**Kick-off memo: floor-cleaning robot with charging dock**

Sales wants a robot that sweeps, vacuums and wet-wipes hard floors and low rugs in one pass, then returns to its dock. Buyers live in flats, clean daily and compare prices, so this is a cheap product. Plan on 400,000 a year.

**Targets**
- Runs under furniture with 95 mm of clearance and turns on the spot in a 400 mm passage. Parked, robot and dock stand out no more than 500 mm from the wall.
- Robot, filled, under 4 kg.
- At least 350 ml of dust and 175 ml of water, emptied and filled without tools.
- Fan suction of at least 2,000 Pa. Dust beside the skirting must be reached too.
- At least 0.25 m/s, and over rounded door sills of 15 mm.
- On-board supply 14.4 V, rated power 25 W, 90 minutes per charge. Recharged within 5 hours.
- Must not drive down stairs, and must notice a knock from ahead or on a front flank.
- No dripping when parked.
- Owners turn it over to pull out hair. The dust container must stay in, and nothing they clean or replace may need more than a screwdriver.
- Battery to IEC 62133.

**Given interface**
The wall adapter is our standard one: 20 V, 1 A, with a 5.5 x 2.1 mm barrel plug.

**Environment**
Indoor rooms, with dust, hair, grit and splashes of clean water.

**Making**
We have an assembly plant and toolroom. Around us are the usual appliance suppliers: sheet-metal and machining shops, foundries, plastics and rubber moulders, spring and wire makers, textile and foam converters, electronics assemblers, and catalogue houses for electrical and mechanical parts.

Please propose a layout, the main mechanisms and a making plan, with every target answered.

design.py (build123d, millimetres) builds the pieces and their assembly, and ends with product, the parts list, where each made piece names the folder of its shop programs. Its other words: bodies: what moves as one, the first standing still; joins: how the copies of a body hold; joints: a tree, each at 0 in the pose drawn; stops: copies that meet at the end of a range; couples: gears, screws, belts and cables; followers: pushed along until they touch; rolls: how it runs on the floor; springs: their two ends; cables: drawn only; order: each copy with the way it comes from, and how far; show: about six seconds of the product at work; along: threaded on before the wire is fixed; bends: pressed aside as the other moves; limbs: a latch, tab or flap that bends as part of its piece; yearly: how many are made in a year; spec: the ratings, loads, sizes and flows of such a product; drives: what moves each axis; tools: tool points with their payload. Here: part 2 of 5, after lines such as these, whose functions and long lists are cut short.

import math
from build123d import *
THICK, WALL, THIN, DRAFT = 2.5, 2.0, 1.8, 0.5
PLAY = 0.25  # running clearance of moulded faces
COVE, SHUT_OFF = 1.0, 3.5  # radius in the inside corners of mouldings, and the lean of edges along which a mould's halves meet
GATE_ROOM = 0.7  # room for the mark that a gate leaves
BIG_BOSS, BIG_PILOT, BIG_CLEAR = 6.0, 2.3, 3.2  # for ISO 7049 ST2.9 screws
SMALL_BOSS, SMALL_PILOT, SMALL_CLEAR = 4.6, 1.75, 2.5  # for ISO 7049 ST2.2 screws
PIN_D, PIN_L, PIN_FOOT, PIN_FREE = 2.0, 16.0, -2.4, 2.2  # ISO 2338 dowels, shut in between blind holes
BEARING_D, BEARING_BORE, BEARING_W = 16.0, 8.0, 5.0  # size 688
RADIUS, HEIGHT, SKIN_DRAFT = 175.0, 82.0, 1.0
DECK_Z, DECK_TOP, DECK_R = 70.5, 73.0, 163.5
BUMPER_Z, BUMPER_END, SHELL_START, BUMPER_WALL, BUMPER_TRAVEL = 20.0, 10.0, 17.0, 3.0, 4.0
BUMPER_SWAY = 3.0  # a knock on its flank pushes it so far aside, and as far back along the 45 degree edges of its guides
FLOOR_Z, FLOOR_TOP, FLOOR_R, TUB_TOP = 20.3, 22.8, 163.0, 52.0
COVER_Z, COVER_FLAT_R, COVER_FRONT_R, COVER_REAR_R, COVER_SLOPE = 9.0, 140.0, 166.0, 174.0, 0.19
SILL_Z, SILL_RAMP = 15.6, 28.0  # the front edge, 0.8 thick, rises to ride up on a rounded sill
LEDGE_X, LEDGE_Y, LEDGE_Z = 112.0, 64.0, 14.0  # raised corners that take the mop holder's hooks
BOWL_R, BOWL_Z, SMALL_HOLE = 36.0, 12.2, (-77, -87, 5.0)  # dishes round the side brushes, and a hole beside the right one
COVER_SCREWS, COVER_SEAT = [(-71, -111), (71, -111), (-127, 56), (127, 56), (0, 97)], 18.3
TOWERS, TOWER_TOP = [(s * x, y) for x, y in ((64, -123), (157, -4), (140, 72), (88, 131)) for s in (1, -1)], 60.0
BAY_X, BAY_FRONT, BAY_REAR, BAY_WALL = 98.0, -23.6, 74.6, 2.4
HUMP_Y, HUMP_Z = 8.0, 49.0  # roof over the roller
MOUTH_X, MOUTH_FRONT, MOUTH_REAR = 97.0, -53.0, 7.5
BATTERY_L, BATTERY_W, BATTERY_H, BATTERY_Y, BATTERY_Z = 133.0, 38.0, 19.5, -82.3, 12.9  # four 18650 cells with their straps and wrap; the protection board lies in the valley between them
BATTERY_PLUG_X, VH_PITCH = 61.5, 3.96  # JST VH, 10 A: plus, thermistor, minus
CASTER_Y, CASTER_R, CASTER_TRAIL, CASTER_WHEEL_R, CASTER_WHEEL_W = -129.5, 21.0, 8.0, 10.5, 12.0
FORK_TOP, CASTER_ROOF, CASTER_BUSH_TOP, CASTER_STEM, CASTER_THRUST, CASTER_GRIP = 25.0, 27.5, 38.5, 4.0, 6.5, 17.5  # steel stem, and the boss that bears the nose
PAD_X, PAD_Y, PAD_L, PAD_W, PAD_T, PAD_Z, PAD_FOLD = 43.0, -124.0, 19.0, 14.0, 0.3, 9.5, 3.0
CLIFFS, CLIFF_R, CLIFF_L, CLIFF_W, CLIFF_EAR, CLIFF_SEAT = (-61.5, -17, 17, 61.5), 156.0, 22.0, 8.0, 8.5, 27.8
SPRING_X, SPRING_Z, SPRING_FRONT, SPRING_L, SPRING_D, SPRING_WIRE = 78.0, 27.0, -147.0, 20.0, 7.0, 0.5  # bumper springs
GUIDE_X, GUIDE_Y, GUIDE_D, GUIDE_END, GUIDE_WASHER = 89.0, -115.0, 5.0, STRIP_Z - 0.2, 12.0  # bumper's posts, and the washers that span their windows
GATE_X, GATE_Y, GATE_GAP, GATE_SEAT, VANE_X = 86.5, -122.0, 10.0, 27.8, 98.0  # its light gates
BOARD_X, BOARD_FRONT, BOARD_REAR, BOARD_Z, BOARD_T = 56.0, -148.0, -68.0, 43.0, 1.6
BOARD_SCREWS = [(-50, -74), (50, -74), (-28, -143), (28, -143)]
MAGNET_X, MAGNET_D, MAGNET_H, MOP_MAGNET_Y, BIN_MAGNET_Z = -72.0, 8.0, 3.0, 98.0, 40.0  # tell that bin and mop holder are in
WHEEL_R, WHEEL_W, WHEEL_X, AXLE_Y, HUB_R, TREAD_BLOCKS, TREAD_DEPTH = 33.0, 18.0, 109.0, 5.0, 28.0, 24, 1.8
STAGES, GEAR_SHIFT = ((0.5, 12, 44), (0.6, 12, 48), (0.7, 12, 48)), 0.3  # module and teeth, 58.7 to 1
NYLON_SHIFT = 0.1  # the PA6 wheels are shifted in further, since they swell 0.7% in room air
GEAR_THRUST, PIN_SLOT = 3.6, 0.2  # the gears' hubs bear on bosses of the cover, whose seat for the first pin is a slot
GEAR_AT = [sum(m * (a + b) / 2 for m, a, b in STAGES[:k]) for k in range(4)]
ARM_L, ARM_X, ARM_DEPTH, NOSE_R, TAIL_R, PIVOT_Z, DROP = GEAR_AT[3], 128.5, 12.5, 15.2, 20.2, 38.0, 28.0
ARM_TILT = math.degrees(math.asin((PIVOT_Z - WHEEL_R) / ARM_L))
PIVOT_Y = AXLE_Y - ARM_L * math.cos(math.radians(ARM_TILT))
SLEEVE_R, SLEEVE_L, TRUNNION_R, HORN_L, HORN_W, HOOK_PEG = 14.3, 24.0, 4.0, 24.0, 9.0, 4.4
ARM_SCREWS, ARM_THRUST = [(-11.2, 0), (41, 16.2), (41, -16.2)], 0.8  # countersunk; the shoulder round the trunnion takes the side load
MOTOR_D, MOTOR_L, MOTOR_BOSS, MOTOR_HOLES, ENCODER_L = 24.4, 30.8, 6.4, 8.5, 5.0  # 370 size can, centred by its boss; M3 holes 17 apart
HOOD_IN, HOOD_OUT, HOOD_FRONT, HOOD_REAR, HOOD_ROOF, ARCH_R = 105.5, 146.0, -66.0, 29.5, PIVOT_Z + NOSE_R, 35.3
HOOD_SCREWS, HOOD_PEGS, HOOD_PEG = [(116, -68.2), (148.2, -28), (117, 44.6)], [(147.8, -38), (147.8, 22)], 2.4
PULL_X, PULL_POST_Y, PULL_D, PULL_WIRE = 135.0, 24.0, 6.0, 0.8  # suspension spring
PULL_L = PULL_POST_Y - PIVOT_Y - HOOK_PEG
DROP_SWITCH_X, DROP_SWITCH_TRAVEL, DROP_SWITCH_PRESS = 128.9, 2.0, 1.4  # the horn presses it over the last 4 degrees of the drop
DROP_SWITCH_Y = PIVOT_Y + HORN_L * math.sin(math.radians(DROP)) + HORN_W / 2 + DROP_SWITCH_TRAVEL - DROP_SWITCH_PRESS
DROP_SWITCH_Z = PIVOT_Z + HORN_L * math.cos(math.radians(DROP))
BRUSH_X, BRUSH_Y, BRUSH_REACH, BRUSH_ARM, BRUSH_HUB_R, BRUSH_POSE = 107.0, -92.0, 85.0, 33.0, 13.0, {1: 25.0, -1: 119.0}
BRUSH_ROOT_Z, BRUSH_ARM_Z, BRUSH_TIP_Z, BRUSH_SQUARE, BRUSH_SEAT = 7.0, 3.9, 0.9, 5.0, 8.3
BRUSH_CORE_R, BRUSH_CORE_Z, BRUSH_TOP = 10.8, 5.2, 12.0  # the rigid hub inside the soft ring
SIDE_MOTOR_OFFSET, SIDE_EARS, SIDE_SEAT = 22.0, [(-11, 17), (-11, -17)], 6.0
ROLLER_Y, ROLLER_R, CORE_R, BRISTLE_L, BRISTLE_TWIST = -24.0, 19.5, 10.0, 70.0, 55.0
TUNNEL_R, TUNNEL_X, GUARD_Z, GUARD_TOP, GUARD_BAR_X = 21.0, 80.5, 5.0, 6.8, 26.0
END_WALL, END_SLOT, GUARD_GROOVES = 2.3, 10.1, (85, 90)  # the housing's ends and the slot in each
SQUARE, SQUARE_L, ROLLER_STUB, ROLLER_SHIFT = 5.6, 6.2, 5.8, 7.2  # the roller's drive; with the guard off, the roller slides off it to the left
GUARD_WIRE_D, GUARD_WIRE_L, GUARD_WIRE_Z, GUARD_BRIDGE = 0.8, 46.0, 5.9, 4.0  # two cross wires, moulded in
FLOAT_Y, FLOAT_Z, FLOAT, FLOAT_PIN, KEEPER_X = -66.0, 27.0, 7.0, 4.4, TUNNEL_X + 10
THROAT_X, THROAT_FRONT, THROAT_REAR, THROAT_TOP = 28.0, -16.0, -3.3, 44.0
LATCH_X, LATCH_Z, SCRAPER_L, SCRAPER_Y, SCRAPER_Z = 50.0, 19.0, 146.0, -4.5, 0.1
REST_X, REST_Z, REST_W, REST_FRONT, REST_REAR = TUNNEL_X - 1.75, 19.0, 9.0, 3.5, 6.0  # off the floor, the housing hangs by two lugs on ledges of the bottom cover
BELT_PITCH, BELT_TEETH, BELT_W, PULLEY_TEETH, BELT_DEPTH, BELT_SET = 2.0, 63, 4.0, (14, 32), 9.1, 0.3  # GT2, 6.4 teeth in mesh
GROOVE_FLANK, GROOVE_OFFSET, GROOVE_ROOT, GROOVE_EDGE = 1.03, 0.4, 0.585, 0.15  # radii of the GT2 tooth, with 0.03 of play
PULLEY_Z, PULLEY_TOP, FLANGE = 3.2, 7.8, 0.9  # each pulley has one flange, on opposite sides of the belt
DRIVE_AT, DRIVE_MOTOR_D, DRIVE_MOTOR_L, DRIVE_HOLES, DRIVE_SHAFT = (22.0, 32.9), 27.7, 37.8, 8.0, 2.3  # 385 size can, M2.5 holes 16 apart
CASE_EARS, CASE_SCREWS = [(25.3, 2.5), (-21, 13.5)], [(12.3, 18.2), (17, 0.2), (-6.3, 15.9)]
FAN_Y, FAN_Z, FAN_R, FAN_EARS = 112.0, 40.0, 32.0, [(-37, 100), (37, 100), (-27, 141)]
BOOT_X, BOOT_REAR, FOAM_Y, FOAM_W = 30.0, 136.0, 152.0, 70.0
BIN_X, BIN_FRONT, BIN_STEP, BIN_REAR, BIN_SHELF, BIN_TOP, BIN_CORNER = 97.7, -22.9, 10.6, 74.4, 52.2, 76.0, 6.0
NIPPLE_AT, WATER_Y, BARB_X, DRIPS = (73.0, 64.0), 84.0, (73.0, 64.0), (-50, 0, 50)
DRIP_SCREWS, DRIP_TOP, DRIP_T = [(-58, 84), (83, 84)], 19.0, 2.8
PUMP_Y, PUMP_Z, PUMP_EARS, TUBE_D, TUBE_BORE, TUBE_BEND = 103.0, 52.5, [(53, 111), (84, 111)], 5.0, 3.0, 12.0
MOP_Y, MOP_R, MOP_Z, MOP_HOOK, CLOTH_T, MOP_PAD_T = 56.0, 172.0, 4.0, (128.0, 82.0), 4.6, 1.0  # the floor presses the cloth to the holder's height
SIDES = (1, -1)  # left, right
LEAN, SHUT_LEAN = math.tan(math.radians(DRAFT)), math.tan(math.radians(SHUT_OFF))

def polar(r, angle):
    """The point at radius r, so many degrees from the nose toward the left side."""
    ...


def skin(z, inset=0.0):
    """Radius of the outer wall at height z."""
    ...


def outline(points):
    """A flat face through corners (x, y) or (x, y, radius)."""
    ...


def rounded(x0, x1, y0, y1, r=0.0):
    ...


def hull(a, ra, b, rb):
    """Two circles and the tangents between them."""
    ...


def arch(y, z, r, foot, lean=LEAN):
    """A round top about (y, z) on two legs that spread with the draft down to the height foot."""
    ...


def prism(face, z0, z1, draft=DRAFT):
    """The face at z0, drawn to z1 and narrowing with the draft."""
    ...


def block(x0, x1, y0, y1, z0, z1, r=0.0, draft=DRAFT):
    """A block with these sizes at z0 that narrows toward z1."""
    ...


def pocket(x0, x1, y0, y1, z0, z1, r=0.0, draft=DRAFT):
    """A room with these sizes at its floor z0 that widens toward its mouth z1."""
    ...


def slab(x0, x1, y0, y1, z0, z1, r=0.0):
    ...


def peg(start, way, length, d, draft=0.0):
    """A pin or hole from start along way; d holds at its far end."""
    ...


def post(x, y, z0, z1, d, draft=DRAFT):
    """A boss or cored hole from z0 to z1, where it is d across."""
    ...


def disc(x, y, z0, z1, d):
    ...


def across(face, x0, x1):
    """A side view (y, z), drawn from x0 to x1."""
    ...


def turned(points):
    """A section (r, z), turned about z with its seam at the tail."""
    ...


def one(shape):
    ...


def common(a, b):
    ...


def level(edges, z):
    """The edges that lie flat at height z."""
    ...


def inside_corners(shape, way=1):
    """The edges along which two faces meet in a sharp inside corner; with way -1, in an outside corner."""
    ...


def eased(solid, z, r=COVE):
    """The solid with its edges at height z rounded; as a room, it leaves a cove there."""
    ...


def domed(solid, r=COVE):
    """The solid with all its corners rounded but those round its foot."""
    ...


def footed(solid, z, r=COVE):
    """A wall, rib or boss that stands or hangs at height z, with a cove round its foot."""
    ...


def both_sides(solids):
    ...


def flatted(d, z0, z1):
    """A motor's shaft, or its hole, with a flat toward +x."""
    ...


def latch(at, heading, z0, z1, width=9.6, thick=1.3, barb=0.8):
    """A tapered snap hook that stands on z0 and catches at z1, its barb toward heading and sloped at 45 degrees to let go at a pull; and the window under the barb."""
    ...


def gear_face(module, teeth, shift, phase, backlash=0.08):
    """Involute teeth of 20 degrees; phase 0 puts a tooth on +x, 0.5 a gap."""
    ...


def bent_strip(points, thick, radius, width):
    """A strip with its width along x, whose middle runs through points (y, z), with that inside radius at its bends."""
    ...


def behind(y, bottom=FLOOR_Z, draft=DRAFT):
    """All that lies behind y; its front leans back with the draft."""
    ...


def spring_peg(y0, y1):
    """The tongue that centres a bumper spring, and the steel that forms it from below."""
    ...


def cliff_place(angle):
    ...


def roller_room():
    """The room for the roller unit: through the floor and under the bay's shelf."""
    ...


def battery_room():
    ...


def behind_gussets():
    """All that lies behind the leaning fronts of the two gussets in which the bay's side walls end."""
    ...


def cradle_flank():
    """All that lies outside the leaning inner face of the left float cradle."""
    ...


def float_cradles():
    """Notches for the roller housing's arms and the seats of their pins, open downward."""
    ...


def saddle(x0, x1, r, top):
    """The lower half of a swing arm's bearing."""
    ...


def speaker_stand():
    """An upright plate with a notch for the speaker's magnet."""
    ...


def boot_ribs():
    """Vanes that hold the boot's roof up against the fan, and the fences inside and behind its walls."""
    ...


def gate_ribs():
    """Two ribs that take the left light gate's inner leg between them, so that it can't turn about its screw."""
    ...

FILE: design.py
def make_chassis():
    seat = SPRING_FRONT + SPRING_L
    tongue, window = spring_peg(seat - 4, seat + 0.1)
    battery_x, battery_y, battery_top = BATTERY_L / 2 + 0.5, BATTERY_W / 2 + 0.5, BATTERY_Z + BATTERY_H + 0.1
    cliff_ears = [polar(CLIFF_R - CLIFF_EAR, a) for a in CLIFFS]
    side_ears = [(s * (BRUSH_X + x), BRUSH_Y + y) for s in SIDES for x, y in SIDE_EARS]
    barbs = [(x, WATER_Y) for x in BARB_X]
    big = [*((x, y, FAN_Z) for x, y in FAN_EARS), *((x, y, BOARD_Z) for x, y in BOARD_SCREWS)]
    small = [*((x, y, FLOOR_TOP + SIDE_SEAT) for x, y in side_ears), *((x, y, CLIFF_SEAT) for x, y in cliff_ears), *((s * GATE_X, GATE_Y, GATE_SEAT) for s in SIDES)]
    with BuildPart() as chassis:
        with BuildSketch(Plane.XY.offset(FLOOR_Z)) as plan:
            Circle(skin(FLOOR_Z, 3.2))
            add(rounded(-200, 200, SHELL_START + 3.5, 200), mode=Mode.INTERSECT)
            Circle(FLOOR_R)
        extrude(amount=THICK)
        # The tub's wall, open at the bumper's springs and vanes and at the exhaust, and lowered for the finger that plugs in the bumper's lead
        tub = turned([(FLOOR_R - 2.3, FLOOR_TOP), (FLOOR_R - 0.1, FLOOR_TOP), (FLOOR_R - 0.4, TUB_TOP), (FLOOR_R - 2, TUB_TOP)])
        tub = common(footed(tub, FLOOR_TOP), prism(plan.sketch_local.face(), FLOOR_Z, DECK_Z, 0))
        add(tub.cut(*both_sides([pocket(68, 112, -170, -110, FLOOR_TOP - 1, DECK_Z)]), pocket(-84, 84, 60, 200, FLOOR_TOP - 1, DECK_Z), pocket(-22, 22, -170, -150, BOARD_Z - 3, DECK_Z)))
        # Bin bay with its shelf over the roller, battery box and caster cup
        bay = block(-BAY_X - BAY_WALL, BAY_X + BAY_WALL, BAY_FRONT - BAY_WALL, BAY_REAR + BAY_WALL, FLOOR_TOP, DECK_Z, BIN_CORNER + WALL)
        gusset = common(block(BAY_X - WALL, BAY_X + 1.9, -40, BAY_FRONT + BIN_CORNER, FLOOR_TOP, HUMP_Z + 1.5), behind_gussets())
        box = block(-battery_x - WALL, battery_x + WALL, BATTERY_Y - battery_y - WALL, BATTERY_Y + battery_y + WALL, FLOOR_TOP, battery_top + WALL, 3.5)
        cup = post(0, CASTER_Y, FLOOR_TOP, CASTER_ROOF + WALL, 2 * (CASTER_R + 1.3 + WALL))
        add([footed(bay, FLOOR_TOP), *both_sides([gusset]), footed(eased(box, battery_top + WALL, COVE + WALL), FLOOR_TOP), footed(eased(cup, CASTER_ROOF + WALL, COVE + WALL), FLOOR_TOP),
             post(0, CASTER_Y, CASTER_ROOF + WALL, CASTER_BUSH_TOP, CASTER_STEM + 4)])
        over_shelf = common(pocket(-BAY_X, BAY_X, BAY_FRONT + 0.25, BAY_REAR, FLOOR_TOP, DECK_Z + 1, BIN_CORNER), slab(-200, 200, -200, 200, HUMP_Z + WALL, HEIGHT))
        add([eased(pocket(-BAY_X, BAY_X, HUMP_Y + 2.1, BAY_REAR, FLOOR_TOP, DECK_Z + 1, BIN_CORNER), FLOOR_TOP).fuse(eased(over_shelf, HUMP_Z + WALL)), roller_room(),
             battery_room(), eased(post(0, CASTER_Y, FLOOR_Z, CASTER_ROOF, 2 * (CASTER_R + 1.3)), CASTER_ROOF), pocket(-BOOT_X - 3.2, BOOT_X + 3.2, BAY_REAR - 2, BAY_REAR + 5, FLOOR_TOP, DECK_Z + 1)], mode=Mode.SUBTRACT)
        # Towers, bosses, saddles, wells and ribs
        roof = lambda x, y: battery_top + WALL if abs(x) < battery_x and abs(y - BATTERY_Y) < battery_y else FLOOR_TOP
        add([*(post(x, y, FLOOR_TOP, TOWER_TOP, 10) for x, y in TOWERS), *(post(x, y, roof(x, y), z, BIG_BOSS) for x, y, z in big), *(post(x, y, FLOOR_TOP, z, SMALL_BOSS) for x, y, z in small),
             *(post(x, y, FLOOR_TOP, PUMP_Z - 2, BIG_BOSS) for x, y in PUMP_EARS), *(post(x, y, FLOOR_TOP, FLOOR_Z + 10, BIG_BOSS) for x, y in COVER_SCREWS),
             *(post(x, y, FLOOR_TOP, FLOOR_Z + 8, SMALL_BOSS) for x, y in DRIP_SCREWS), speaker_stand(), *boot_ribs(),
             *both_sides([saddle(HOOD_IN, HOOD_IN + 1.9, SLEEVE_R + 0.1, PIVOT_Z - 6), saddle(HOOD_OUT - 1.9, HOOD_OUT, TRUNNION_R + PLAY, PIVOT_Z - 2.7),
                          common(block(TUNNEL_X, TUNNEL_X + 8, FLOAT_Y - 4.6, FLOAT_Y + 4.6, FLOOR_TOP, FLOAT_Z + 4.5), cradle_flank()), post(KEEPER_X, FLOAT_Y, FLOOR_TOP, FLOOR_Z + 7, SMALL_BOSS),
                          post(GUIDE_X, GUIDE_Y, FLOOR_Z, GUIDE_END, GUIDE_D), post(GUIDE_X, GUIDE_Y, FLOOR_TOP, GUIDE_END + 8, SMALL_BOSS), *gate_ribs(),
                          block(SPRING_X - 4.5, SPRING_X + 4.5, seat - 0.04, seat + 2, FLOOR_TOP, SPRING_Z + 4.5), slab(52, 58, BAY_FRONT - 1.8, BAY_FRONT + 2.2, float_stop(), HUMP_Z + 1),
                          footed(block(PAD_X - 12.5, PAD_X + 12.5, PAD_Y - 10, PAD_Y + 10, FLOOR_Z, PAD_Z + PAD_T, 3), FLOOR_Z), block(FOAM_W / 2 + 0.3, FOAM_W / 2 + 1.8, FOAM_Y - 2, FOAM_Y + 12, FLOOR_TOP, FLOOR_TOP + 16),
                          footed(block(42.9, 45.1, BAY_REAR + 1.5, 160, FLOOR_TOP, TUB_TOP + 4), FLOOR_TOP, 0.8 * COVE), footed(block(BAY_X + 1.4, 136.4, 69.1, 70.9, FLOOR_TOP, FLOOR_TOP + 16), FLOOR_TOP, 0.6 * COVE),
                          block(59.2, 60.8, HUMP_Y + 1, BIN_STEP + 0.4, FLOOR_TOP, HUMP_Z)])])  # the last holds the bin back against the boot
        add([*(post(x, y, FLOOR_Z, TOWER_TOP - WALL, 6.6) for x, y in TOWERS), *(disc(x, y, TOWER_TOP - WALL, TOWER_TOP, BIG_CLEAR) for x, y in TOWERS),
             *(post(x, y, z, max(roof(x, y) - 0.6, z - 18.5), BIG_PILOT - 0.15) for x, y, z in big), *(post(x, y, z, FLOOR_TOP - 0.7, SMALL_PILOT) for x, y, z in small),
             *(post(x, y, PUMP_Z - 2, PUMP_Z - 14, BIG_PILOT - 0.1) for x, y in PUMP_EARS), *(post(x, y, FLOOR_Z, PUMP_Z - 15.5, 2.8) for x, y in PUMP_EARS),
             *(post(x, y, FLOOR_Z, FLOOR_Z + 8.5, BIG_PILOT) for x, y in COVER_SCREWS), *(post(x, y, FLOOR_Z, FLOOR_Z + 6.6, SMALL_PILOT) for x, y in DRIP_SCREWS),
             *(disc(x, y, FLOOR_Z, FLOOR_TOP, 5) for x, y in (*barbs, NIPPLE_AT)), post(0, CASTER_Y, CASTER_ROOF, CASTER_BUSH_TOP, CASTER_STEM + 0.1),
             slab(MAGNET_X - 7, MAGNET_X - 0.5, MOP_MAGNET_Y - 3, MOP_MAGNET_Y + 3, FLOOR_Z, FLOOR_TOP, 1),
             *(slab(-CLIFF_L / 2 - 0.2, CLIFF_L / 2 + 0.2, -CLIFF_W / 2 - 0.2, CLIFF_W / 2 + 0.2, FLOOR_Z, FLOOR_TOP + COVE, 3).moved(cliff_place(a)) for a in CLIFFS),
             slab(-THROAT_X - 5.2, THROAT_X + 5.2, THROAT_FRONT - 5.2, THROAT_REAR + 5.2, HUMP_Z, HUMP_Z + WALL, 4), slab(BATTERY_PLUG_X - 4.8, BATTERY_PLUG_X + 4.8, BATTERY_Y - 7, BATTERY_Y + 7, battery_top - COVE, battery_top + WALL, 1), *float_cradles(),
             *both_sides([prism(outline([(WHEEL_X - 1.3, AXLE_Y + ARCH_R), (WHEEL_X - 1.3, -39), (ARM_X - 0.7, -39), (ARM_X - 0.7, PIVOT_Y - 7), (HOOD_OUT - 2.2, PIVOT_Y - 7), (HOOD_OUT - 2.2, HOOD_REAR - 2.5),
                                         (ARM_X - 0.4, HOOD_REAR - 2.5), (ARM_X - 0.4, AXLE_Y + ARCH_R)]), FLOOR_Z, FLOOR_TOP, 0),
                          *(disc(x, y, FLOOR_Z, FLOOR_TOP, BIG_CLEAR) for x, y in HOOD_SCREWS), disc(BRUSH_X, BRUSH_Y, FLOOR_Z, FLOOR_TOP, 14.4), window,
                          *(disc(x, y, FLOOR_Z, FLOOR_TOP, HOOD_PEG + 0.1) for x, y in HOOD_PEGS), post(KEEPER_X, FLOAT_Y, FLOOR_Z, FLOOR_Z + 5.5, SMALL_PILOT), post(GUIDE_X, GUIDE_Y, GUIDE_END, GUIDE_END + 6.6, SMALL_PILOT),
                          slab(SPRING_X - 4.5 - BUMPER_SWAY, SPRING_X + 4.5 + BUMPER_SWAY, -170, SPRING_FRONT + BUMPER_TRAVEL + 1, FLOOR_Z, FLOOR_TOP),
                          slab(VANE_X - 1.3 - BUMPER_SWAY, VANE_X + 1.3 + BUMPER_SWAY, -170, GATE_Y + 3, FLOOR_Z, FLOOR_TOP),
                          eased(pocket(PAD_X - 10.7, PAD_X + 10.7, PAD_Y - 8.2, PAD_Y + 8.2, PAD_Z + PAD_T + THIN, FLOOR_TOP, 1), PAD_Z + PAD_T + THIN, 0.6 * COVE),
                          *(slab(x - 0.55, x + 0.55, PAD_Y - PAD_W / 2 - 0.2, PAD_Y + PAD_W / 2 + 0.2, PAD_Z, PAD_Z + 3) for x in (PAD_X - PAD_L / 2, PAD_X + PAD_L / 2))])], mode=Mode.SUBTRACT)
        add(both_sides([tongue]))
    return chassis.part


def float_stop():
    """Height of the roller housing's crown when it has floated right up."""
    return FLOAT_Z + Vector(ROLLER_Y - FLOAT_Y, ROLLER_R - FLOAT_Z).rotate(Axis.Z, FLOAT).Y + TUNNEL_R + WALL


def make_float_keeper():  # screwed under the chassis, it shuts a pin of the roller housing in its seat; x runs outward from the screw
    pin = TUNNEL_X + 3.2 - KEEPER_X
    with BuildPart() as keeper:
        with BuildSketch():
            add(rounded(pin - 2.2, 3.2, -3.2, 3.2, 1.5))
            Circle(SMALL_CLEAR / 2, mode=Mode.SUBTRACT)
        extrude(amount=-WALL)
        add(block(pin - 1.2, pin + 1.2, -FLOAT_PIN / 2, FLOAT_PIN / 2, 0, FLOAT_Z - FLOAT_PIN / 2 - 0.1 - FLOOR_Z))
    return keeper.part


# ---- Bottom cover
def cover_dish(lift):
    """All that lies above the cover's underside, raised by lift."""
    dish = turned([(0, COVER_Z + lift), (COVER_FLAT_R, COVER_Z + lift, 60), (300, COVER_Z + lift + (300 - COVER_FLAT_R) * COVER_SLOPE), (300, 90), (0, 90)])
    bowl = turned([(0, 0), (BOWL_R + 4, 0), (BOWL_R + 4, COVER_Z + lift - 0.6), (BRUSH_HUB_R + 5.5, BOWL_Z + lift), (0, BOWL_Z + lift)]).moved(Location((BRUSH_X, BRUSH_Y, 0)))
    return one(dish.cut(*both_sides([block(LEDGE_X - lift, 320, LEDGE_Y - lift, 320, 0, LEDGE_Z + lift, 6 + lift, 3), bowl])))


def cover_edge():
    """The cover's outline: drawn in and ramped under the bumper, full size at the rear."""
    front = turned([(0, 0), (COVER_FRONT_R - SILL_Z / math.tan(math.radians(SILL_RAMP)), 0), (COVER_FRONT_R, SILL_Z), (COVER_FRONT_R, 40), (0, 40)])
    return one(front.fuse(common(post(0, 0, 0, 40, 2 * COVER_REAR_R - 0.2), behind(SHELL_START, 0))))


def float_rest():
    """A bracket at the mouth's rear corner, whose ledge reaches over the guard and takes a lug of the roller housing; and the room under the ledge."""
    floor, under = COVER_Z + THICK, REST_Z - WALL
    sides = block(REST_X - REST_W / 2, REST_X + REST_W / 2, -20, 30, COVER_Z, REST_Z, draft=SHUT_OFF)
    inside = [(REST_FRONT, under), (MOUTH_REAR - (under - floor) * SHUT_LEAN, under, 0.6 * COVE), (MOUTH_REAR, floor)]
    bracket = outline([*inside, (MOUTH_REAR + WALL, floor), (MOUTH_REAR + WALL - 0.4, REST_Z, COVE), (REST_FRONT + 0.1, REST_Z)])
    room = outline([*inside, (MOUTH_REAR, COVER_Z), (REST_FRONT - 1, COVER_Z)])
    return [common(across(face, 0, MOUTH_X), sides) for face in (bracket, room)]


def make_bottom_cover():
    floor, rim_top = COVER_Z + THICK, FLOOR_Z - 0.3
    battery_x, battery_y = BATTERY_L / 2 + 0.5, BATTERY_W / 2 + 0.5
    height = lambda x, y: floor + max(0, math.hypot(x, y) - COVER_FLAT_R) * COVER_SLOPE
    with BuildPart() as cover:
        add(cover_dish(0))
        add(cover_edge(), mode=Mode.INTERSECT)
        add(cover_dish(THICK), mode=Mode.SUBTRACT)
        add(common(turned([(COVER_REAR_R - 2.2, rim_top - 3), (COVER_REAR_R - 0.3, rim_top - 3), (COVER_REAR_R - 0.3, rim_top), (COVER_REAR_R - 2.2, rim_top)]), behind(SHELL_START + 0.3, 0)))
        # Collars round the openings for caster, side brushes and charging pads
        layer = one(cover_dish(1).cut(cover_dish(THICK + 1.5)))
        add([common(plug, layer) for plug in (disc(0, CASTER_Y, 0, 20, 2 * CASTER_R + 6.4), *both_sides([disc(BRUSH_X, BRUSH_Y, 0, 20, 2 * BRUSH_HUB_R + 8.4),
                                                                                                          slab(PAD_X - 14.2, PAD_X + 14.2, PAD_Y - 11.7, PAD_Y + 11.7, 0, 20, 4.2)]))])
        # Screw cups, battery frame and ribs
        add([*(post(x, y, floor - 1, FLOOR_Z, 9.6) for x, y in COVER_SCREWS),
             one(slab(-battery_x - 1.3, battery_x + 1.3, BATTERY_Y - battery_y - 1.3, BATTERY_Y + battery_y + 1.3, floor, floor + 3, 2).cut(slab(-battery_x, battery_x, BATTERY_Y - battery_y, BATTERY_Y + battery_y, 0, 20))),
             block(-WHEEL_X + 4, WHEEL_X - 4, 13.4, 14.6, floor, floor + 6), slab(-TUNNEL_X + 6, TUNNEL_X - 6, MOUTH_FRONT - 3.2, MOUTH_FRONT - 2, floor, floor + 2),
             *(slab(-battery_x, battery_x, y - 0.6, y + 0.6, floor, BATTERY_Z - 0.3) for y in (BATTERY_Y - 15.5, BATTERY_Y + 15.5)),
             *both_sides([slab(MOUTH_X + 2, MOUTH_X + 3.2, MOUTH_FRONT - 3, MOUTH_REAR, floor, floor + 2), slab(MOUTH_X + 2, 136, -52.6, -51.4, floor - 0.5, floor + 2.6),
                          *(prism(rounded(HOOD_OUT, 157, y - 0.6, y + 0.6), height(152, y) - 1, height(152, y) + 2, 0) for y in (-20, 0, 20))])])
        wheel_well = outline([(WHEEL_X - 1.5, -38.5, 2), (ARM_X - 1, -38.5), (ARM_X - 1, -43, 2), (HOOD_OUT - 2, -43, 2), (HOOD_OUT - 2, 25, 3), (ARM_X, 25), (ARM_X, 43, 2), (WHEEL_X - 1.5, 43, 2)])
        hook = MOP_HOOK
        add([*(post(x, y, 0, COVER_SEAT, 6.2) for x, y in COVER_SCREWS), *(disc(x, y, COVER_SEAT, FLOOR_Z, BIG_CLEAR) for x, y in COVER_SCREWS),
             slab(-MOUTH_X, MOUTH_X, MOUTH_FRONT, MOUTH_REAR, 0, 20, 2), disc(0, CASTER_Y, 0, 20, 2 * CASTER_R + 4), *(disc(x, WATER_Y, 0, 20, 6) for x in DRIPS), disc(*SMALL_HOLE[:2], 0, 20, SMALL_HOLE[2]),
             *(prism(outline([(-12.5, -4.8, 1.5), (12.5, -4.8, 1.5), (12.5, 5.5, 6), (-12.5, 5.5, 6)]), 0, 20, 0).moved(cliff_place(a)) for a in CLIFFS),
             *both_sides([prism(wheel_well, 0, 20, 0), disc(BRUSH_X, BRUSH_Y, 0, 20, 2 * BRUSH_HUB_R + 6), slab(PAD_X - 13, PAD_X + 13, PAD_Y - 10.5, PAD_Y + 10.5, 0, 20, 3),
                          slab(hook[0] - 2.6, hook[0] + 0.1, hook[1] - 5.2, hook[1] + 5.2, 0, 20)])], mode=Mode.SUBTRACT)
        add(both_sides([float_rest()[0]]))
    return cover.part


def make_caster_fork():
    top, axle_z, cheek = FORK_TOP, CASTER_WHEEL_R, CASTER_WHEEL_W / 2 + 0.3
    side = outline([(CASTER_TRAIL - 27, top - 1), (CASTER_TRAIL - 26.8, axle_z + 2.5, 4), (CASTER_TRAIL - 4, axle_z - 3.5, 8), (CASTER_TRAIL + 5, axle_z - 3.5, 3), (CASTER_TRAIL + 10, axle_z + 3), (CASTER_TRAIL + 10.2, top - 1)])
    with BuildPart() as fork:
        add([post(0, 0, top, axle_z + 2, 2 * CASTER_R - 0.5, 1), disc(0, 0, top, CASTER_ROOF - 0.05, CASTER_THRUST)])
        add(post(0, 0, axle_z + 2, top - WALL, 2 * (CASTER_R - WALL), 1), mode=Mode.SUBTRACT)
        add(both_sides([common(across(side, cheek - 1, cheek + 4), block(cheek - 0.1, cheek + 2.5, -30, 30, top - 1, 0)), block(cheek + 1, CASTER_R - 1.2, -4.7, -3.3, top - 1, axle_z + 2.5)]))
        fillet(level(inside_corners(fork.part), top - WALL), COVE)
        add([peg((-15, CASTER_TRAIL, axle_z), (1, 0, 0), 30, PIN_D + 0.1), disc(0, 0, top - WALL, CASTER_ROOF, CASTER_STEM - 0.08)], mode=Mode.SUBTRACT)
    return fork.part


def make_caster_wheel():
    half, r = CASTER_WHEEL_W / 2, CASTER_WHEEL_R
    with BuildPart() as wheel:
        with BuildSketch(Plane.XZ):
            with BuildLine():
                ThreePointArc((r - 1.2, 0), (r, half), (r - 1.2, 2 * half))
                Polyline((r - 1.2, 2 * half), (r - 2.6, 2 * half), (r - 2.8, half + 1.2), (2.8, half + 1.2), (2.6, 2 * half), (PIN_FREE / 2, 2 * half),
                         (PIN_FREE / 2, 0), (2.6, 0), (2.8, half - 1.2), (r - 2.8, half - 1.2), (r - 2.6, 0), (r - 1.2, 0))
            make_face()
        revolve(axis=Axis.Z)
    return wheel.part


def pad_path(folded):
    """Middle line of a charging pad: its two tabs are folded over inside the chassis."""
    low, high = PAD_T / 2, 1.5 * PAD_T + THIN
    tab = [(PAD_L / 2, high), (PAD_L / 2 - PAD_FOLD, high)] if folded else [(PAD_L / 2, high + PAD_FOLD - (2 - math.pi / 2) * 1.5 * PAD_T)]
    return [*((-y, z) for y, z in tab[::-1]), (-PAD_L / 2, low), (PAD_L / 2, low), *tab]


def make_charging_pad(folded=True):
    with BuildPart() as pad:
        add(bent_strip(pad_path(folded), PAD_T, PAD_T, PAD_W))
    return pad.part


# ---- Wheel modules. The arm's pieces are drawn with x from pivot to axle and z outward.
def arm_place(side):
    tilt = math.radians(ARM_TILT)
    return Plane((side * ARM_X, PIVOT_Y, PIVOT_Z), x_dir=(0, math.cos(tilt), -math.sin(tilt)), z_dir=(side, 0, 0)).location


def arm_face(inset=0.0):
    return hull((0, 0), NOSE_R - inset, (ARM_L, 0), TAIL_R - inset)


def horn_tip(side=1):
    x, y, _ = Vector(0, HORN_L).rotate(Axis.Z, ARM_TILT)
    return x, y * side


def make_left_gear_case():
    with BuildPart() as case:
        add([prism(arm_face(), 0, ARM_DEPTH, 1), prism(hull((0, 0), HORN_W / 2, horn_tip(), HORN_W / 2), 0, 3, 0), post(*horn_tip(), 3, 9.8, HOOK_PEG - 0.05),
             footed(post(0, 0, 0, -SLEEVE_L, 2 * SLEEVE_R - 0.4, 0.6), 0, 0.7 * COVE), footed(post(ARM_L, 0, 0, -5, 14.4), 0), *(post(x, 0, 0, PIN_FOOT - 1.2, 5) for x in GEAR_AT[1:3])])
        add(eased(prism(arm_face(THIN), ARM_DEPTH, WALL, 1), WALL, THIN / 2), mode=Mode.SUBTRACT)
        add([*(post(x, y, WALL - 1, ARM_DEPTH, SMALL_BOSS) for x, y in ARM_SCREWS), block(1 - NOSE_R, ARM_SCREWS[0][0], -2, 2, WALL - 1, ARM_DEPTH)])
        add([post(0, 0, -SLEEVE_L, 0, MOTOR_D + 0.2), disc(0, 0, 0, WALL, MOTOR_BOSS + 0.05), *(disc(0, s * MOTOR_HOLES, 0, WALL, 3.3) for s in SIDES), *(post(x, 0, WALL, PIN_FOOT, PIN_D) for x in GEAR_AT[1:3]),
             post(ARM_L, 0, -5, 1, 10.92), disc(ARM_L, 0, 1, WALL, 8.6), *(post(x, y, ARM_DEPTH, WALL, SMALL_PILOT - 0.1) for x, y in ARM_SCREWS), post(*horn_tip(), 9.8, 1.5, SMALL_PILOT - 0.05)], mode=Mode.SUBTRACT)
    return case.part


def make_right_gear_case():
    return mirror(make_left_gear_case(), Plane.XZ)


def make_gear_cover():
    boss, seat, r = 0.15 - GATE_ROOM, PIN_FOOT + PIN_L + 0.1 - ARM_DEPTH, PIN_D / 2 + 0.03
    with BuildPart() as cover:
        with BuildSketch():
            add(arm_face())
            with Locations(*ARM_SCREWS):
                Circle(SMALL_CLEAR / 2, mode=Mode.SUBTRACT)
            with Locations((ARM_L, 0)):
                Circle(4.05, mode=Mode.SUBTRACT)
        extrude(amount=WALL)
        add([post(0, 0, WALL, WALL + 4, 2 * TRUNNION_R), disc(0, 0, WALL, WALL + ARM_THRUST, 2 * TRUNNION_R + 4), *(disc(x, 0, 0, boss, GEAR_THRUST) for x in GEAR_AT[1:3])])
        add([post(0, 0, WALL + 4, WALL - 0.5, 4.4), *(post(x, y, WALL, WALL - 1.1, 2.2, 45) for x, y in ARM_SCREWS),
             prism(hull((GEAR_AT[1] - PIN_SLOT, 0), r, (GEAR_AT[1] + PIN_SLOT, 0), r), boss, seat, 0), disc(GEAR_AT[2], 0, boss, seat, 2 * r)], mode=Mode.SUBTRACT)
    return cover.part


def pinion(stage, z0, z1):
    return prism(gear_face(STAGES[stage][0], STAGES[stage][1], GEAR_SHIFT, 0), z0, z1, 0)


def gear_wheel(stage, z0, z1, shift=0.0):
    return prism(gear_face(STAGES[stage][0], STAGES[stage][2], -GEAR_SHIFT - shift, 0.5), z0, z1, 0)


def web_recess(r0, r1, z0, z1):
    return turned([(r0 - 0.1, z0), (r1 + 0.1, z0), (r1, z1), (r0, z1)])


def make_motor_pinion():  # its stem ends just short of the cover, which keeps it on the shaft
    with BuildPart() as gear:
        add([pinion(0, 0, 4.5), post(0, 0, 4.5, ARM_DEPTH - WALL - 0.2 - GATE_ROOM, 3.6)])
        add(flatted(PIN_D - 0.06, 0, 5.5), mode=Mode.SUBTRACT)
    return gear.part


def make_first_gear():
    with BuildPart() as gear:
        add([gear_wheel(0, WALL + 0.5, 6, NYLON_SHIFT), pinion(1, 6, ARM_DEPTH - GATE_ROOM), disc(0, 0, WALL + 0.15, WALL + 0.5, 5)])
        add([web_recess(3, 8.5, WALL + 0.5, 4.2), disc(0, 0, 0, ARM_DEPTH, PIN_D + 0.12)], mode=Mode.SUBTRACT)
    return gear.part


def make_second_gear():
    with BuildPart() as gear:
        add([pinion(2, WALL + 0.5, 8), gear_wheel(1, 8, ARM_DEPTH - GATE_ROOM), disc(0, 0, WALL + 0.15, WALL + 0.5, 5)])
        add([web_recess(3.6, 11.5, ARM_DEPTH - GATE_ROOM, 9.8), disc(0, 0, 0, ARM_DEPTH, PIN_D + 0.12)], mode=Mode.SUBTRACT)
    return gear.part


def axle_end(grow=0.0):
    """The axle's end with two flats, which turns the hub."""
    return common(post(0, 0, -5.3, -14, 7.5 + grow), pocket(-5, 5, -2.7 - grow / 2, 2.7 + grow / 2, -14, -5.3))

def make_axle_gear():
    with BuildPart() as gear:
        add([gear_wheel(2, WALL + 0.5, 7.5, NYLON_SHIFT), disc(0, 0, WALL + 0.15, WALL + 0.5, 10), post(0, 0, WALL + 0.15, -5.3, 7.75), axle_end(),
             post(0, 0, 7.5, ARM_DEPTH - 0.15, 9.8), disc(0, 0, ARM_DEPTH - 0.15, ARM_DEPTH + WALL - 0.2, 7.9)])
        add([web_recess(5.2, 13.5, 7.5, 5), post(0, 0, ARM_DEPTH + WALL, -3.8, 4.4), post(0, 0, -14, -5.3, BIG_PILOT)], mode=Mode.SUBTRACT)
    return gear.part


def hub_envelope():
    return post(0, 0, WHEEL_X - ARM_X, WHEEL_X - ARM_X + WHEEL_W, 2 * HUB_R)


def make_wheel_hub():
    face = WHEEL_X - ARM_X
    with BuildPart() as hub:
        add(hub_envelope())
        add(eased(post(0, 0, face + WHEEL_W, face + WALL, 2 * (HUB_R - WALL) - 0.3, 1), face + WALL), mode=Mode.SUBTRACT)
        add([post(0, 0, face + 1, -5.3, 11.4), *(block(5, HUB_R - 1, -0.65, 0.65, face + 1, -6).rotate(Axis.Z, 60 * k) for k in range(6))])  # spokes
        add([axle_end(0.1), post(0, 0, face, -16, 6.6), disc(0, 0, -16, -14, BIG_CLEAR)], mode=Mode.SUBTRACT)
        add(slab(-3.6, 3.6, -1.1, 1.1, -14, -14 - GATE_ROOM), mode=Mode.SUBTRACT)  # a groove for the gate mark on the axle's end
    return hub.part


def make_tyre():
    face = WHEEL_X - ARM_X
    middle, back = face + WHEEL_W / 2, face + WHEEL_W
    with BuildPart() as tyre:
        with BuildSketch(Plane.XZ):
            add(outline([(HUB_R - 1, face), (WHEEL_R - 1.2, face), (WHEEL_R - 0.2, face + 1.5), (WHEEL_R, middle), (WHEEL_R - 0.2, back - 1.5), (WHEEL_R - 1.2, back), (HUB_R - 1, back)]))
        revolve(axis=Axis.Z)
        groove = lambda z0, z1: block(WHEEL_R - TREAD_DEPTH - 0.2, WHEEL_R + 2, -1.8, 1.8, z0, z1, draft=2)
        add([hub_envelope(), *(groove(z0, z1).rotate(Axis.Z, 360 * (k + turn) / TREAD_BLOCKS) for k in range(TREAD_BLOCKS) for z0, z1, turn in ((face, middle - 0.8, 0.25), (back, middle + 0.8, 0.75)))], mode=Mode.SUBTRACT)
    return tyre.part


def hood_rooms():
    """The inside of a wheel hood: over the wheel, the motor and the arm, the slot for the horn, and the two bearings."""
    foot, inner = FLOOR_TOP - 1, HOOD_IN + 1.9
    stop = PIVOT_Y + HORN_W / 2 / math.cos(math.radians(DROP)) + (NOSE_R + WALL) * math.tan(math.radians(DROP))
    wheel = common(across(arch(AXLE_Y, WHEEL_R, ARCH_R, foot), 100, 140), block(inner, ARM_X - 0.2, -100, 100, foot, 80))
    motor, arm = block(inner, ARM_X + 3, HOOD_FRONT + 1.9, -20, foot, HOOD_ROOF), block(120, HOOD_OUT - 1.9, PIVOT_Y, HOOD_REAR - 1.9, foot, HOOD_ROOF)
    rooms = [*(domed(room, 0.75 * COVE) for room in (wheel, motor, arm)), block(ARM_X - 1, HOOD_OUT - 1.9, PIVOT_Y - 12, stop + 0.3, foot, HOOD_ROOF + WALL)]
    bearings = [across(arch(PIVOT_Y, PIVOT_Z, r, foot, SHUT_LEAN), x0, x1) for r, x0, x1 in ((SLEEVE_R + 0.1, HOOD_IN - 3, inner + 1), (TRUNNION_R + PLAY, HOOD_OUT - 3, HOOD_OUT + 3))]
    return [*(one(room.cut(hood_corner())) for room in rooms), *(common(bearing, block(HOOD_IN - 2, HOOD_OUT + 2, -100, 100, foot, 80, draft=SHUT_OFF)) for bearing in bearings)]


def hood_corner():
    """The hood's open corner in front of the arm, between the leaning ends of two walls."""
    return pocket(ARM_X - 0.3, 160, -80, PIVOT_Y - 11, FLOOR_TOP - 1, HOOD_ROOF + 4, draft=SHUT_OFF)


def make_left_hood():
    roof, x, y, spring_z = HOOD_ROOF + WALL, DROP_SWITCH_X, DROP_SWITCH_Y, PIVOT_Z + HORN_L
    with BuildPart() as hood:
        add([common(across(arch(AXLE_Y, WHEEL_R, ARCH_R + THIN, FLOOR_TOP), 100, 140), block(HOOD_IN, ARM_X + 1.7, -100, 100, FLOOR_TOP, 80)),
             block(HOOD_IN, ARM_X, HOOD_FRONT, -20, FLOOR_TOP, roof), prism(outline([(120, PIVOT_Y - 12), (HOOD_OUT, PIVOT_Y - 12), (HOOD_OUT, HOOD_REAR, 3), (120, HOOD_REAR)]), FLOOR_TOP, roof)])
        fillet([edge for edge in inside_corners(hood.part) if edge.center().X > ARM_X and edge.center().Y > -20], COVE)
        add([*(post(u, v, FLOOR_TOP, FLOOR_TOP + 10, BIG_BOSS) for u, v in HOOD_SCREWS), post(PULL_X, PULL_POST_Y, roof, spring_z + 3.3, HOOK_PEG - 0.05),
             *(solid for u, v in HOOD_PEGS for solid in (disc(u, v, FLOOR_TOP, FLOOR_TOP + WALL, 2 * HOOD_PEG), post(u, v, FLOOR_TOP, FLOOR_Z + 0.3, HOOD_PEG - 0.15, 2))),
             # Gussets of the spring's post, and the corner that the drop switch stands in
             block(PULL_X - 0.75, PULL_X + 0.75, PULL_POST_Y, HOOD_REAR - 0.4, roof, spring_z - 1), block(PULL_X - 0.75, PULL_X + 0.75, PULL_POST_Y - 9, PULL_POST_Y, roof, spring_z - 3.8),
             block(ARM_X, HOOD_OUT - 0.4, PULL_POST_Y - 0.75, PULL_POST_Y + 0.75, roof, spring_z - 1),
             block(x - 4.4, x + 2.8, y + 6.5, y + 8.2, roof - 0.5, DROP_SWITCH_Z + 2), block(x - 4.5, x - 2.95, y, y + 7.5, roof - 0.5, DROP_SWITCH_Z + 2)])
        add([*hood_rooms(), hood_corner(), *(post(u, v, FLOOR_TOP, FLOOR_TOP + 8.5, BIG_PILOT) for u, v in HOOD_SCREWS), post(PULL_X, PULL_POST_Y, spring_z + 3.3, roof - 0.4, SMALL_PILOT - 0.05)], mode=Mode.SUBTRACT)
    return hood.part


def make_right_hood():
    return mirror(make_left_hood(), Plane.YZ)


def coil(d, wire, length):
    with BuildPart() as spring:
        with BuildSketch():
            Circle(d / 2)
            Circle(d / 2 - wire, mode=Mode.SUBTRACT)
        extrude(amount=length)
    return spring.part


def make_wheel_spring():
    return coil(PULL_D, PULL_WIRE, PULL_L)


def make_bumper_spring():
    return coil(SPRING_D, SPRING_WIRE, SPRING_L)


# ---- Side brushes
def brush_line(r):
    """Height of the middle of a brush arm and its tuft."""
    if r <= BRUSH_ARM - 7:
        return BRUSH_ROOT_Z + (BRUSH_ARM_Z + 0.4 - BRUSH_ROOT_Z) * max(r - BRUSH_HUB_R, 0) / (BRUSH_ARM - 7 - BRUSH_HUB_R)
    return BRUSH_ARM_Z + 0.4 + (BRUSH_TIP_Z - BRUSH_ARM_Z - 0.4) * (r - BRUSH_ARM + 7) / (BRUSH_REACH - BRUSH_ARM + 7)


def make_tuft():
    root, split, strands = BRUSH_ARM - 6, 47.0, 5
    fan = [(1.1, root), (1.1, BRUSH_ARM + 1)]
    for k in range(strands):
        near, far = 2.2 - 4.4 * k / strands, 6.4 - 2.75 * k
        fan += [(near - 0.04 * (k > 0), split), (far, BRUSH_REACH), (far - 1.8, BRUSH_REACH), (near - 4.4 / strands + 0.04 * (k < strands - 1), split)]
    fan += [(-1.1, BRUSH_ARM + 1), (-1.1, root)]
    with BuildPart() as tuft:
        with BuildSketch():
            Polygon(*fan, align=None)
        extrude(amount=10)
        add(across(outline([(r, brush_line(r) + s * 0.8) for r, s in ((root, -1), (BRUSH_REACH, -1), (BRUSH_REACH, 1), (root, 1))]), -10, 10), mode=Mode.INTERSECT)
    return tuft.part


def brush_flutes():
    """Grooves in the hub's rim, into which the soft ring keys."""
    return [pocket(-1.2, 1.2, BRUSH_CORE_R - 0.45, BRUSH_CORE_R + 0.5, BRUSH_ROOT_Z + 1, BRUSH_TOP).rotate(Axis.Z, 60 * k + 30) for k in range(6)]


def make_brush_hub():
    r, boss_top = BRUSH_CORE_R, BRUSH_TOP + 1
    with BuildPart() as hub:
        with BuildSketch(Plane.XZ):
            add(outline([(3, 3.4), (9, 3.8, 5), (r, BRUSH_CORE_Z), (r - 0.1, BRUSH_TOP), (r - 1.6, BRUSH_TOP), (r - 1.7, 6.6), (8.2, 6), (5.4, 6), (5.2, boss_top), (1.4, boss_top), (1.4, BRUSH_SEAT - 2), (2.9, BRUSH_SEAT - 2)]))
        revolve(axis=Axis.Z)
        add([pocket(-BRUSH_SQUARE / 2, BRUSH_SQUARE / 2, -BRUSH_SQUARE / 2, BRUSH_SQUARE / 2, BRUSH_SEAT, boss_top), *brush_flutes()], mode=Mode.SUBTRACT)
    return hub.part


def make_side_brush():  # the soft ring and its three arms, moulded over hub and tufts
    stations = (BRUSH_HUB_R - 1.5, BRUSH_HUB_R, BRUSH_ARM - 7, BRUSH_ARM)
    side = outline([*((r, brush_line(r) - 1.7) for r in stations), *((r, brush_line(r) + 1.7) for r in stations[::-1])])
    with BuildPart() as brush:
        with BuildSketch(Plane.XZ):
            add(outline([(BRUSH_CORE_R, BRUSH_CORE_Z), (BRUSH_HUB_R, BRUSH_ROOT_Z), (BRUSH_HUB_R - 0.2, BRUSH_TOP), (BRUSH_CORE_R - 0.1, BRUSH_TOP)]))
        revolve(axis=Axis.Z)
        add([*(across(side, -2.2, 2.2).rotate(Axis.Z, 120 * k) for k in range(3)), *brush_flutes()])
        add([make_tuft().rotate(Axis.Z, 120 * k) for k in range(3)], mode=Mode.SUBTRACT)
    return brush.part


# ---- Roller unit. Belt case and pulleys are drawn about the roller's axis, with x forward and z outward on the right side.
BELT_PLACE = Plane((-TUNNEL_X, ROLLER_Y, ROLLER_R), x_dir=(0, -1, 0), z_dir=(-1, 0, 0)).location
GUARD_LIP = [(-49.2, GUARD_Z), (MOUTH_FRONT + 0.8, COVER_Z + 0.2), (MOUTH_FRONT + 0.8, COVER_Z + 0.8), (-50.9, COVER_Z + 0.8), (-48.8, GUARD_TOP)]  # rides up on a sill
ARM_UNDER = [(-48.5, GUARD_TOP), (-50.8, COVER_Z + 1.1), (-52, COVER_Z + 6), (-58.5, COVER_Z + 6), (FLOAT_Y - 2, FLOAT_Z - 4.5), (FLOAT_Y - 4.5, FLOAT_Z - 1.5)]  # lower edge of the housing's arms
LUG_UNDER = [(REST_REAR, REST_Z), (1.6, REST_Z, 0.6 * COVE), (0.8, GUARD_TOP)]  # lower edge of its lugs


def tunnel_rooms():
    """The inside of the roller housing: tunnel, suction throat, and the seats in its two ends."""
    foot = GUARD_TOP - 1
    return [domed(common(across(arch(ROLLER_Y, ROLLER_R, TUNNEL_R, foot), -90, 90), block(END_WALL - TUNNEL_X, TUNNEL_X - END_WALL, -100, 100, foot, 60))),
            block(-THROAT_X, THROAT_X, THROAT_FRONT, THROAT_REAR, ROLLER_R, THROAT_TOP, 2),
            *(across(arch(ROLLER_Y, ROLLER_R, END_SLOT, foot), s * TUNNEL_X, s * (TUNNEL_X - 4)) for s in SIDES)]


def case_ear_holes():
    return [peg((-TUNNEL_X - 1, ROLLER_Y - u, ROLLER_R + v), (1, 0, 0), 7, SMALL_PILOT) for u, v in CASE_EARS]


def make_roller_housing():
    outer = TUNNEL_R + WALL
    end = outline([*ARM_UNDER, (FLOAT_Y - 4.3, FLOAT_Z + 1.5), (FLOAT_Y - 2, FLOAT_Z + 4.5), (-40, 35.5), (-24, ROLLER_R + outer + 0.1), (-15, ROLLER_R + outer - 1.2), (0.4, 36.5), (REST_REAR - 0.1, REST_Z + 3), *LUG_UNDER])
    with BuildPart() as housing:
        add([across(arch(ROLLER_Y, ROLLER_R, outer, GUARD_TOP), -TUNNEL_X, TUNNEL_X), block(-THROAT_X - 1.9, THROAT_X + 1.9, THROAT_FRONT - 1.9, THROAT_REAR + 1.9, ROLLER_R, THROAT_TOP, 3.9),
             *both_sides([common(across(end, 70, TUNNEL_X), block(TUNNEL_X - 3.5, 100, -100, 100, GUARD_TOP, 60)), peg((TUNNEL_X, FLOAT_Y, FLOAT_Z), (1, 0, 0), 5.5, FLOAT_PIN - 0.1, DRAFT),
                          block(LATCH_X - 6, LATCH_X + 6, ROLLER_Y - outer - 1.6, ROLLER_Y + outer + 1.6, GUARD_TOP, LATCH_Z)])])
        add([common(across(end, -TUNNEL_X, -70), block(-100, 4.9 - TUNNEL_X, ROLLER_Y - u - 2.3, ROLLER_Y - u + 2.3, GUARD_TOP, ROLLER_R + v + 2.3)) for u, v in CASE_EARS])  # ribs for the belt case's screws
        add([*tunnel_rooms(), *case_ear_holes()], mode=Mode.SUBTRACT)
    return housing.part


def guard_latches():
    reach = TUNNEL_R + WALL + 1.7
    return [latch((s * LATCH_X, ROLLER_Y + t * reach), -90 * t, GUARD_TOP, LATCH_Z + 0.05) for s in SIDES for t in SIDES]


def guard_mouth():
    return rounded(-BRISTLE_L - 4, BRISTLE_L + 4, ROLLER_Y - 17, ROLLER_Y + 17.5)


def guard_wires():
    return [peg((s * GUARD_BAR_X, ROLLER_Y - GUARD_WIRE_L / 2 + 1, GUARD_WIRE_Z), (0, 1, 0), GUARD_WIRE_L, GUARD_WIRE_D) for s in SIDES]


def make_roller_guard():
    (hooks, windows), front = zip(*guard_latches()), GUARD_LIP[0][0]
    with BuildPart() as guard:
        with BuildSketch(Plane.XY.offset(GUARD_Z)):
            add(outline([(1 - MOUTH_X, front), (MOUTH_X - 1, front), (MOUTH_X - 1, MOUTH_REAR - 3, 2), (1 - MOUTH_X, MOUTH_REAR - 3, 2)]))
            add([guard_mouth(), rounded(-SCRAPER_L / 2 - 0.2, SCRAPER_L / 2 + 0.2, SCRAPER_Y - 0.03, SCRAPER_Y + 1.03)], mode=Mode.SUBTRACT)
            with Locations(*((s * GUARD_BAR_X, SCRAPER_Y + 0.5) for s in SIDES)):
                Rectangle(GUARD_BRIDGE, 2)
        extrude(amount=GUARD_TOP - GUARD_Z)
        # Front lip, latches, edge ribs, and the lip and two ribs that straddle the housing's left end and shut the bearing cap in
        add([across(outline([*GUARD_LIP, (GUARD_LIP[-1][0], GUARD_Z)]), 1 - MOUTH_X, MOUTH_X - 1), *hooks, *both_sides([slab(MOUTH_X - 2.6, MOUTH_X - 1.2, MOUTH_FRONT + 6, MOUTH_REAR - 5, GUARD_TOP, GUARD_TOP + 3)]),
             block(TUNNEL_X + 0.1, TUNNEL_X + 1.9, ROLLER_Y - END_SLOT - 3, ROLLER_Y + END_SLOT + 3, GUARD_TOP, GUARD_TOP + 8, draft=2),
             *(block(TUNNEL_X - END_WALL - 1.9, TUNNEL_X - END_WALL - 0.1, ROLLER_Y + s * (END_SLOT + 1.5), ROLLER_Y + s * (END_SLOT + 7), GUARD_TOP, GUARD_TOP + 3, draft=5) for s in SIDES)])
        add([*windows, *guard_wires(), across(outline([*GUARD_LIP[:2], (GUARD_LIP[1][0], GUARD_Z)]), -MOUTH_X, MOUTH_X),
             *both_sides([slab(x - 1.2, x + 1.2, ROLLER_Y - 20, ROLLER_Y + 22, GUARD_Z, GUARD_Z + 0.5, 1) for x in GUARD_GROOVES])], mode=Mode.SUBTRACT)
    return guard.part


def make_scraper():
    with BuildPart() as scraper:
        with BuildSketch():
            RectangleRounded(SCRAPER_L, GUARD_TOP - SCRAPER_Z, 0.5, align=(Align.CENTER, Align.MIN))
            with Locations(*((s * GUARD_BAR_X, GUARD_Z - SCRAPER_Z) for s in SIDES)):  # notches for the guard's bridges
                Rectangle(GUARD_BRIDGE + 0.4, 3, align=(Align.CENTER, Align.MIN), mode=Mode.SUBTRACT)
        extrude(amount=1)
    return scraper.part


def roller_bores():
    """The core's bore with the bearing seat at its left end, and the square socket at its right end."""
    half = SQUARE / 2
    socket = pocket(-half, half, -half, half, 0, ROLLER_STUB + 2.5).moved(Plane((1.5 - BRISTLE_L, 0, 0), x_dir=(0, 1, 0), z_dir=(-1, 0, 0)).location)
    return [peg((BRISTLE_L + BEARING_W, 0, 0), (-1, 0, 0), BEARING_W, BEARING_D - 0.08, DRAFT), peg((BRISTLE_L, 0, 0), (-1, 0, 0), 2 * BRISTLE_L - 3, 12.6, DRAFT), socket]


def bearing_lip(staked):
    """The rim of a bearing's seat, moulded upright and staked hot over the outer ring."""
    inner, outer, high = BEARING_D / 2 + (-0.8 if staked else 0.05), BEARING_D / 2 + 1, 0.55 if staked else 1.0
    return turned([(inner, 0), (outer, 0), (outer - 0.04, high), (inner + 0.04, high)])


def make_roller_core(staked=True):
    with BuildPart() as core:
        with BuildSketch(Plane.YZ.offset(-BRISTLE_L)):
            Circle(CORE_R)
        extrude(amount=2 * BRISTLE_L + BEARING_W)
        add(peg((-BRISTLE_L, 0, 0), (-1, 0, 0), ROLLER_STUB, 13, 2))
        add(roller_bores(), mode=Mode.SUBTRACT)
        add(bearing_lip(staked).rotate(Axis.Y, 90).moved(Location((BRISTLE_L + BEARING_W, 0, 0))))
    return core.part


def roller_row(root, tip, reach):
    """A row that winds out from the middle of the roller as a V, slit for the guard's wires."""
    foot = math.sqrt((CORE_R + 0.03) ** 2 - root ** 2)
    top = math.sqrt(reach ** 2 - tip ** 2)
    section = Face(Wire([Edge.make_three_point_arc((foot, root), (CORE_R + 0.03, 0), (foot, -root)), Edge.make_line((foot, -root), (top, -tip)), Edge.make_line((top, -tip), (top, tip)), Edge.make_line((top, tip), (foot, root))]))
    half = Solid.extrude_linear_with_rotation(section, (0, 0, 0), (0, 0, BRISTLE_L), BRISTLE_TWIST)
    half = one(half.cut(turned([(CORE_R + 1.6, GUARD_BAR_X - 1.2), (30, GUARD_BAR_X - 1.2), (30, GUARD_BAR_X + 1.2), (CORE_R + 1.6, GUARD_BAR_X + 1.2)])))
    with BuildPart() as row:
        add(half)
        mirror(about=Plane.XY)
    return row.part


def make_bristle_row():
    return roller_row(1.5, 2.4, ROLLER_R - 0.1)


def make_roller_blade():
    return roller_row(1.2, 0.5, ROLLER_R - 1.5)


def make_roller_cap():
    """Stands still in the housing's left slot, on the guard, and carries the bearing; z runs outward from the bearing's outer face."""
    end = TUNNEL_X - BRISTLE_L - BEARING_W
    plug = lambda inset: arch(0, 0, END_SLOT - 0.1 - inset, GUARD_TOP + 0.05 + inset - ROLLER_R)
    with BuildPart() as cap:
        add([post(0, 0, 0, -BEARING_W, BEARING_BORE - 0.02), disc(0, 0, 0, 0.8, 10.2), prism(plug(0), 0.8, end, 0)])
        add([prism(plug(1.5), 2.3, end, 0), post(0, 0, 2.3, -BEARING_W + 1.5, 4.4)], mode=Mode.SUBTRACT)
    return cap.part


def belt_face(inset=0.0):
    return hull((0, 0), 12.6 - inset, DRIVE_AT, 12.2 - inset)


def drive_holes():
    sideways = Vector(DRIVE_AT).normalized().rotate(Axis.Z, 90) * DRIVE_HOLES
    return [tuple(Vector(DRIVE_AT) + sideways * s)[:2] for s in SIDES]


def make_belt_case(staked=True):  # the motor slides in its slots to set the belt
    along = Vector(DRIVE_AT).normalized() * BELT_SET
    slot = lambda at, d: prism(hull(Vector(at) - along, d / 2, Vector(at) + along, d / 2), 0, WALL, 0)
    with BuildPart() as case:
        add([prism(belt_face(), 0, BELT_DEPTH, 1), *(prism(hull((0, 0), 6, ear, 3), 0, WALL, 0) for ear in CASE_EARS), post(0, 0, 0, 1 - BEARING_W, 19.85, 1)])
        add(prism(belt_face(1.3), BELT_DEPTH, WALL, 1), mode=Mode.SUBTRACT)
        add([post(x, y, 0, BELT_DEPTH, SMALL_BOSS) for x, y in CASE_SCREWS])
        add([post(0, 0, 1 - BEARING_W, 1, BEARING_D - 0.08), disc(0, 0, 1, WALL, 13.6), slot(DRIVE_AT, 8.2), *(slot(at, 2.8) for at in drive_holes()),
             *(disc(x, y, 0, WALL, SMALL_CLEAR) for x, y in CASE_EARS), *(post(x, y, BELT_DEPTH, 1.5, SMALL_PILOT - 0.05) for x, y in CASE_SCREWS)], mode=Mode.SUBTRACT)
        add(bearing_lip(staked).mirror(Plane.XY).moved(Location((0, 0, 1 - BEARING_W))))
    return case.part


def make_belt_cover():
    with BuildPart() as cover:
        with BuildSketch():
            add(belt_face(0.1))
            with Locations(*CASE_SCREWS):
                Circle(2.8)
                Circle(SMALL_CLEAR / 2, mode=Mode.SUBTRACT)
        extrude(amount=1.5)
    return cover.part


def pulley_radius(teeth):
    return teeth * BELT_PITCH / 2 / math.pi - 0.25


def belt_groove():
    """The room of a GT2 tooth: two flank arcs and a round root, along x."""
    flanks = [Pos(0, s * GROOVE_OFFSET) * Face(Wire.make_circle(GROOVE_FLANK)) for s in SIDES]
    lens = (flanks[0] & flanks[1]).face()
    return lens.fillet_2d(GROOVE_ROOT, lens.vertices())


def pulley(teeth, flange_z):
    """A GT2 toothed pulley with one flange."""
    groove = belt_groove()
    with BuildPart() as wheel:
        with BuildSketch(Plane.XY.offset(PULLEY_Z)) as rim:
            Circle(pulley_radius(teeth))
            with PolarLocations(pulley_radius(teeth), teeth):
                add(groove, mode=Mode.SUBTRACT)
            fillet([v for v in rim.vertices() if math.hypot(v.X, v.Y) > pulley_radius(teeth) - 0.01], GROOVE_EDGE)
        extrude(amount=PULLEY_TOP - PULLEY_Z)
        with BuildSketch(Plane.XY.offset(flange_z)):
            Circle(pulley_radius(teeth) + FLANGE)
        extrude(amount=FLANGE)
    return wheel.part


def make_motor_pulley():
    with BuildPart() as wheel:
        add(pulley(PULLEY_TEETH[0], PULLEY_TOP))
        add(flatted(DRIVE_SHAFT - 0.05, 0, BELT_DEPTH), mode=Mode.SUBTRACT)
    return wheel.part


def make_roller_pulley():
    half, root = SQUARE / 2, 0.7 - BEARING_W
    tip = half - SQUARE_L * LEAN
    with BuildPart() as wheel:
        add([pulley(PULLEY_TEETH[1], PULLEY_Z - FLANGE), disc(0, 0, 1, PULLEY_Z - FLANGE, 10.2), post(0, 0, 1, root, BEARING_BORE - 0.02),
             block(-half, half, -half, half, root, root - SQUARE_L), block(-tip, tip, -tip, tip, root - SQUARE_L, root - SQUARE_L - 0.8, draft=35)])
        add([post(0, 0, BELT_DEPTH, PULLEY_Z + 1.2, 14.4), post(0, 0, PULLEY_Z + 1.2, -3, 4), post(0, 0, -3, -9, 2.2)], mode=Mode.SUBTRACT)
    return wheel.part
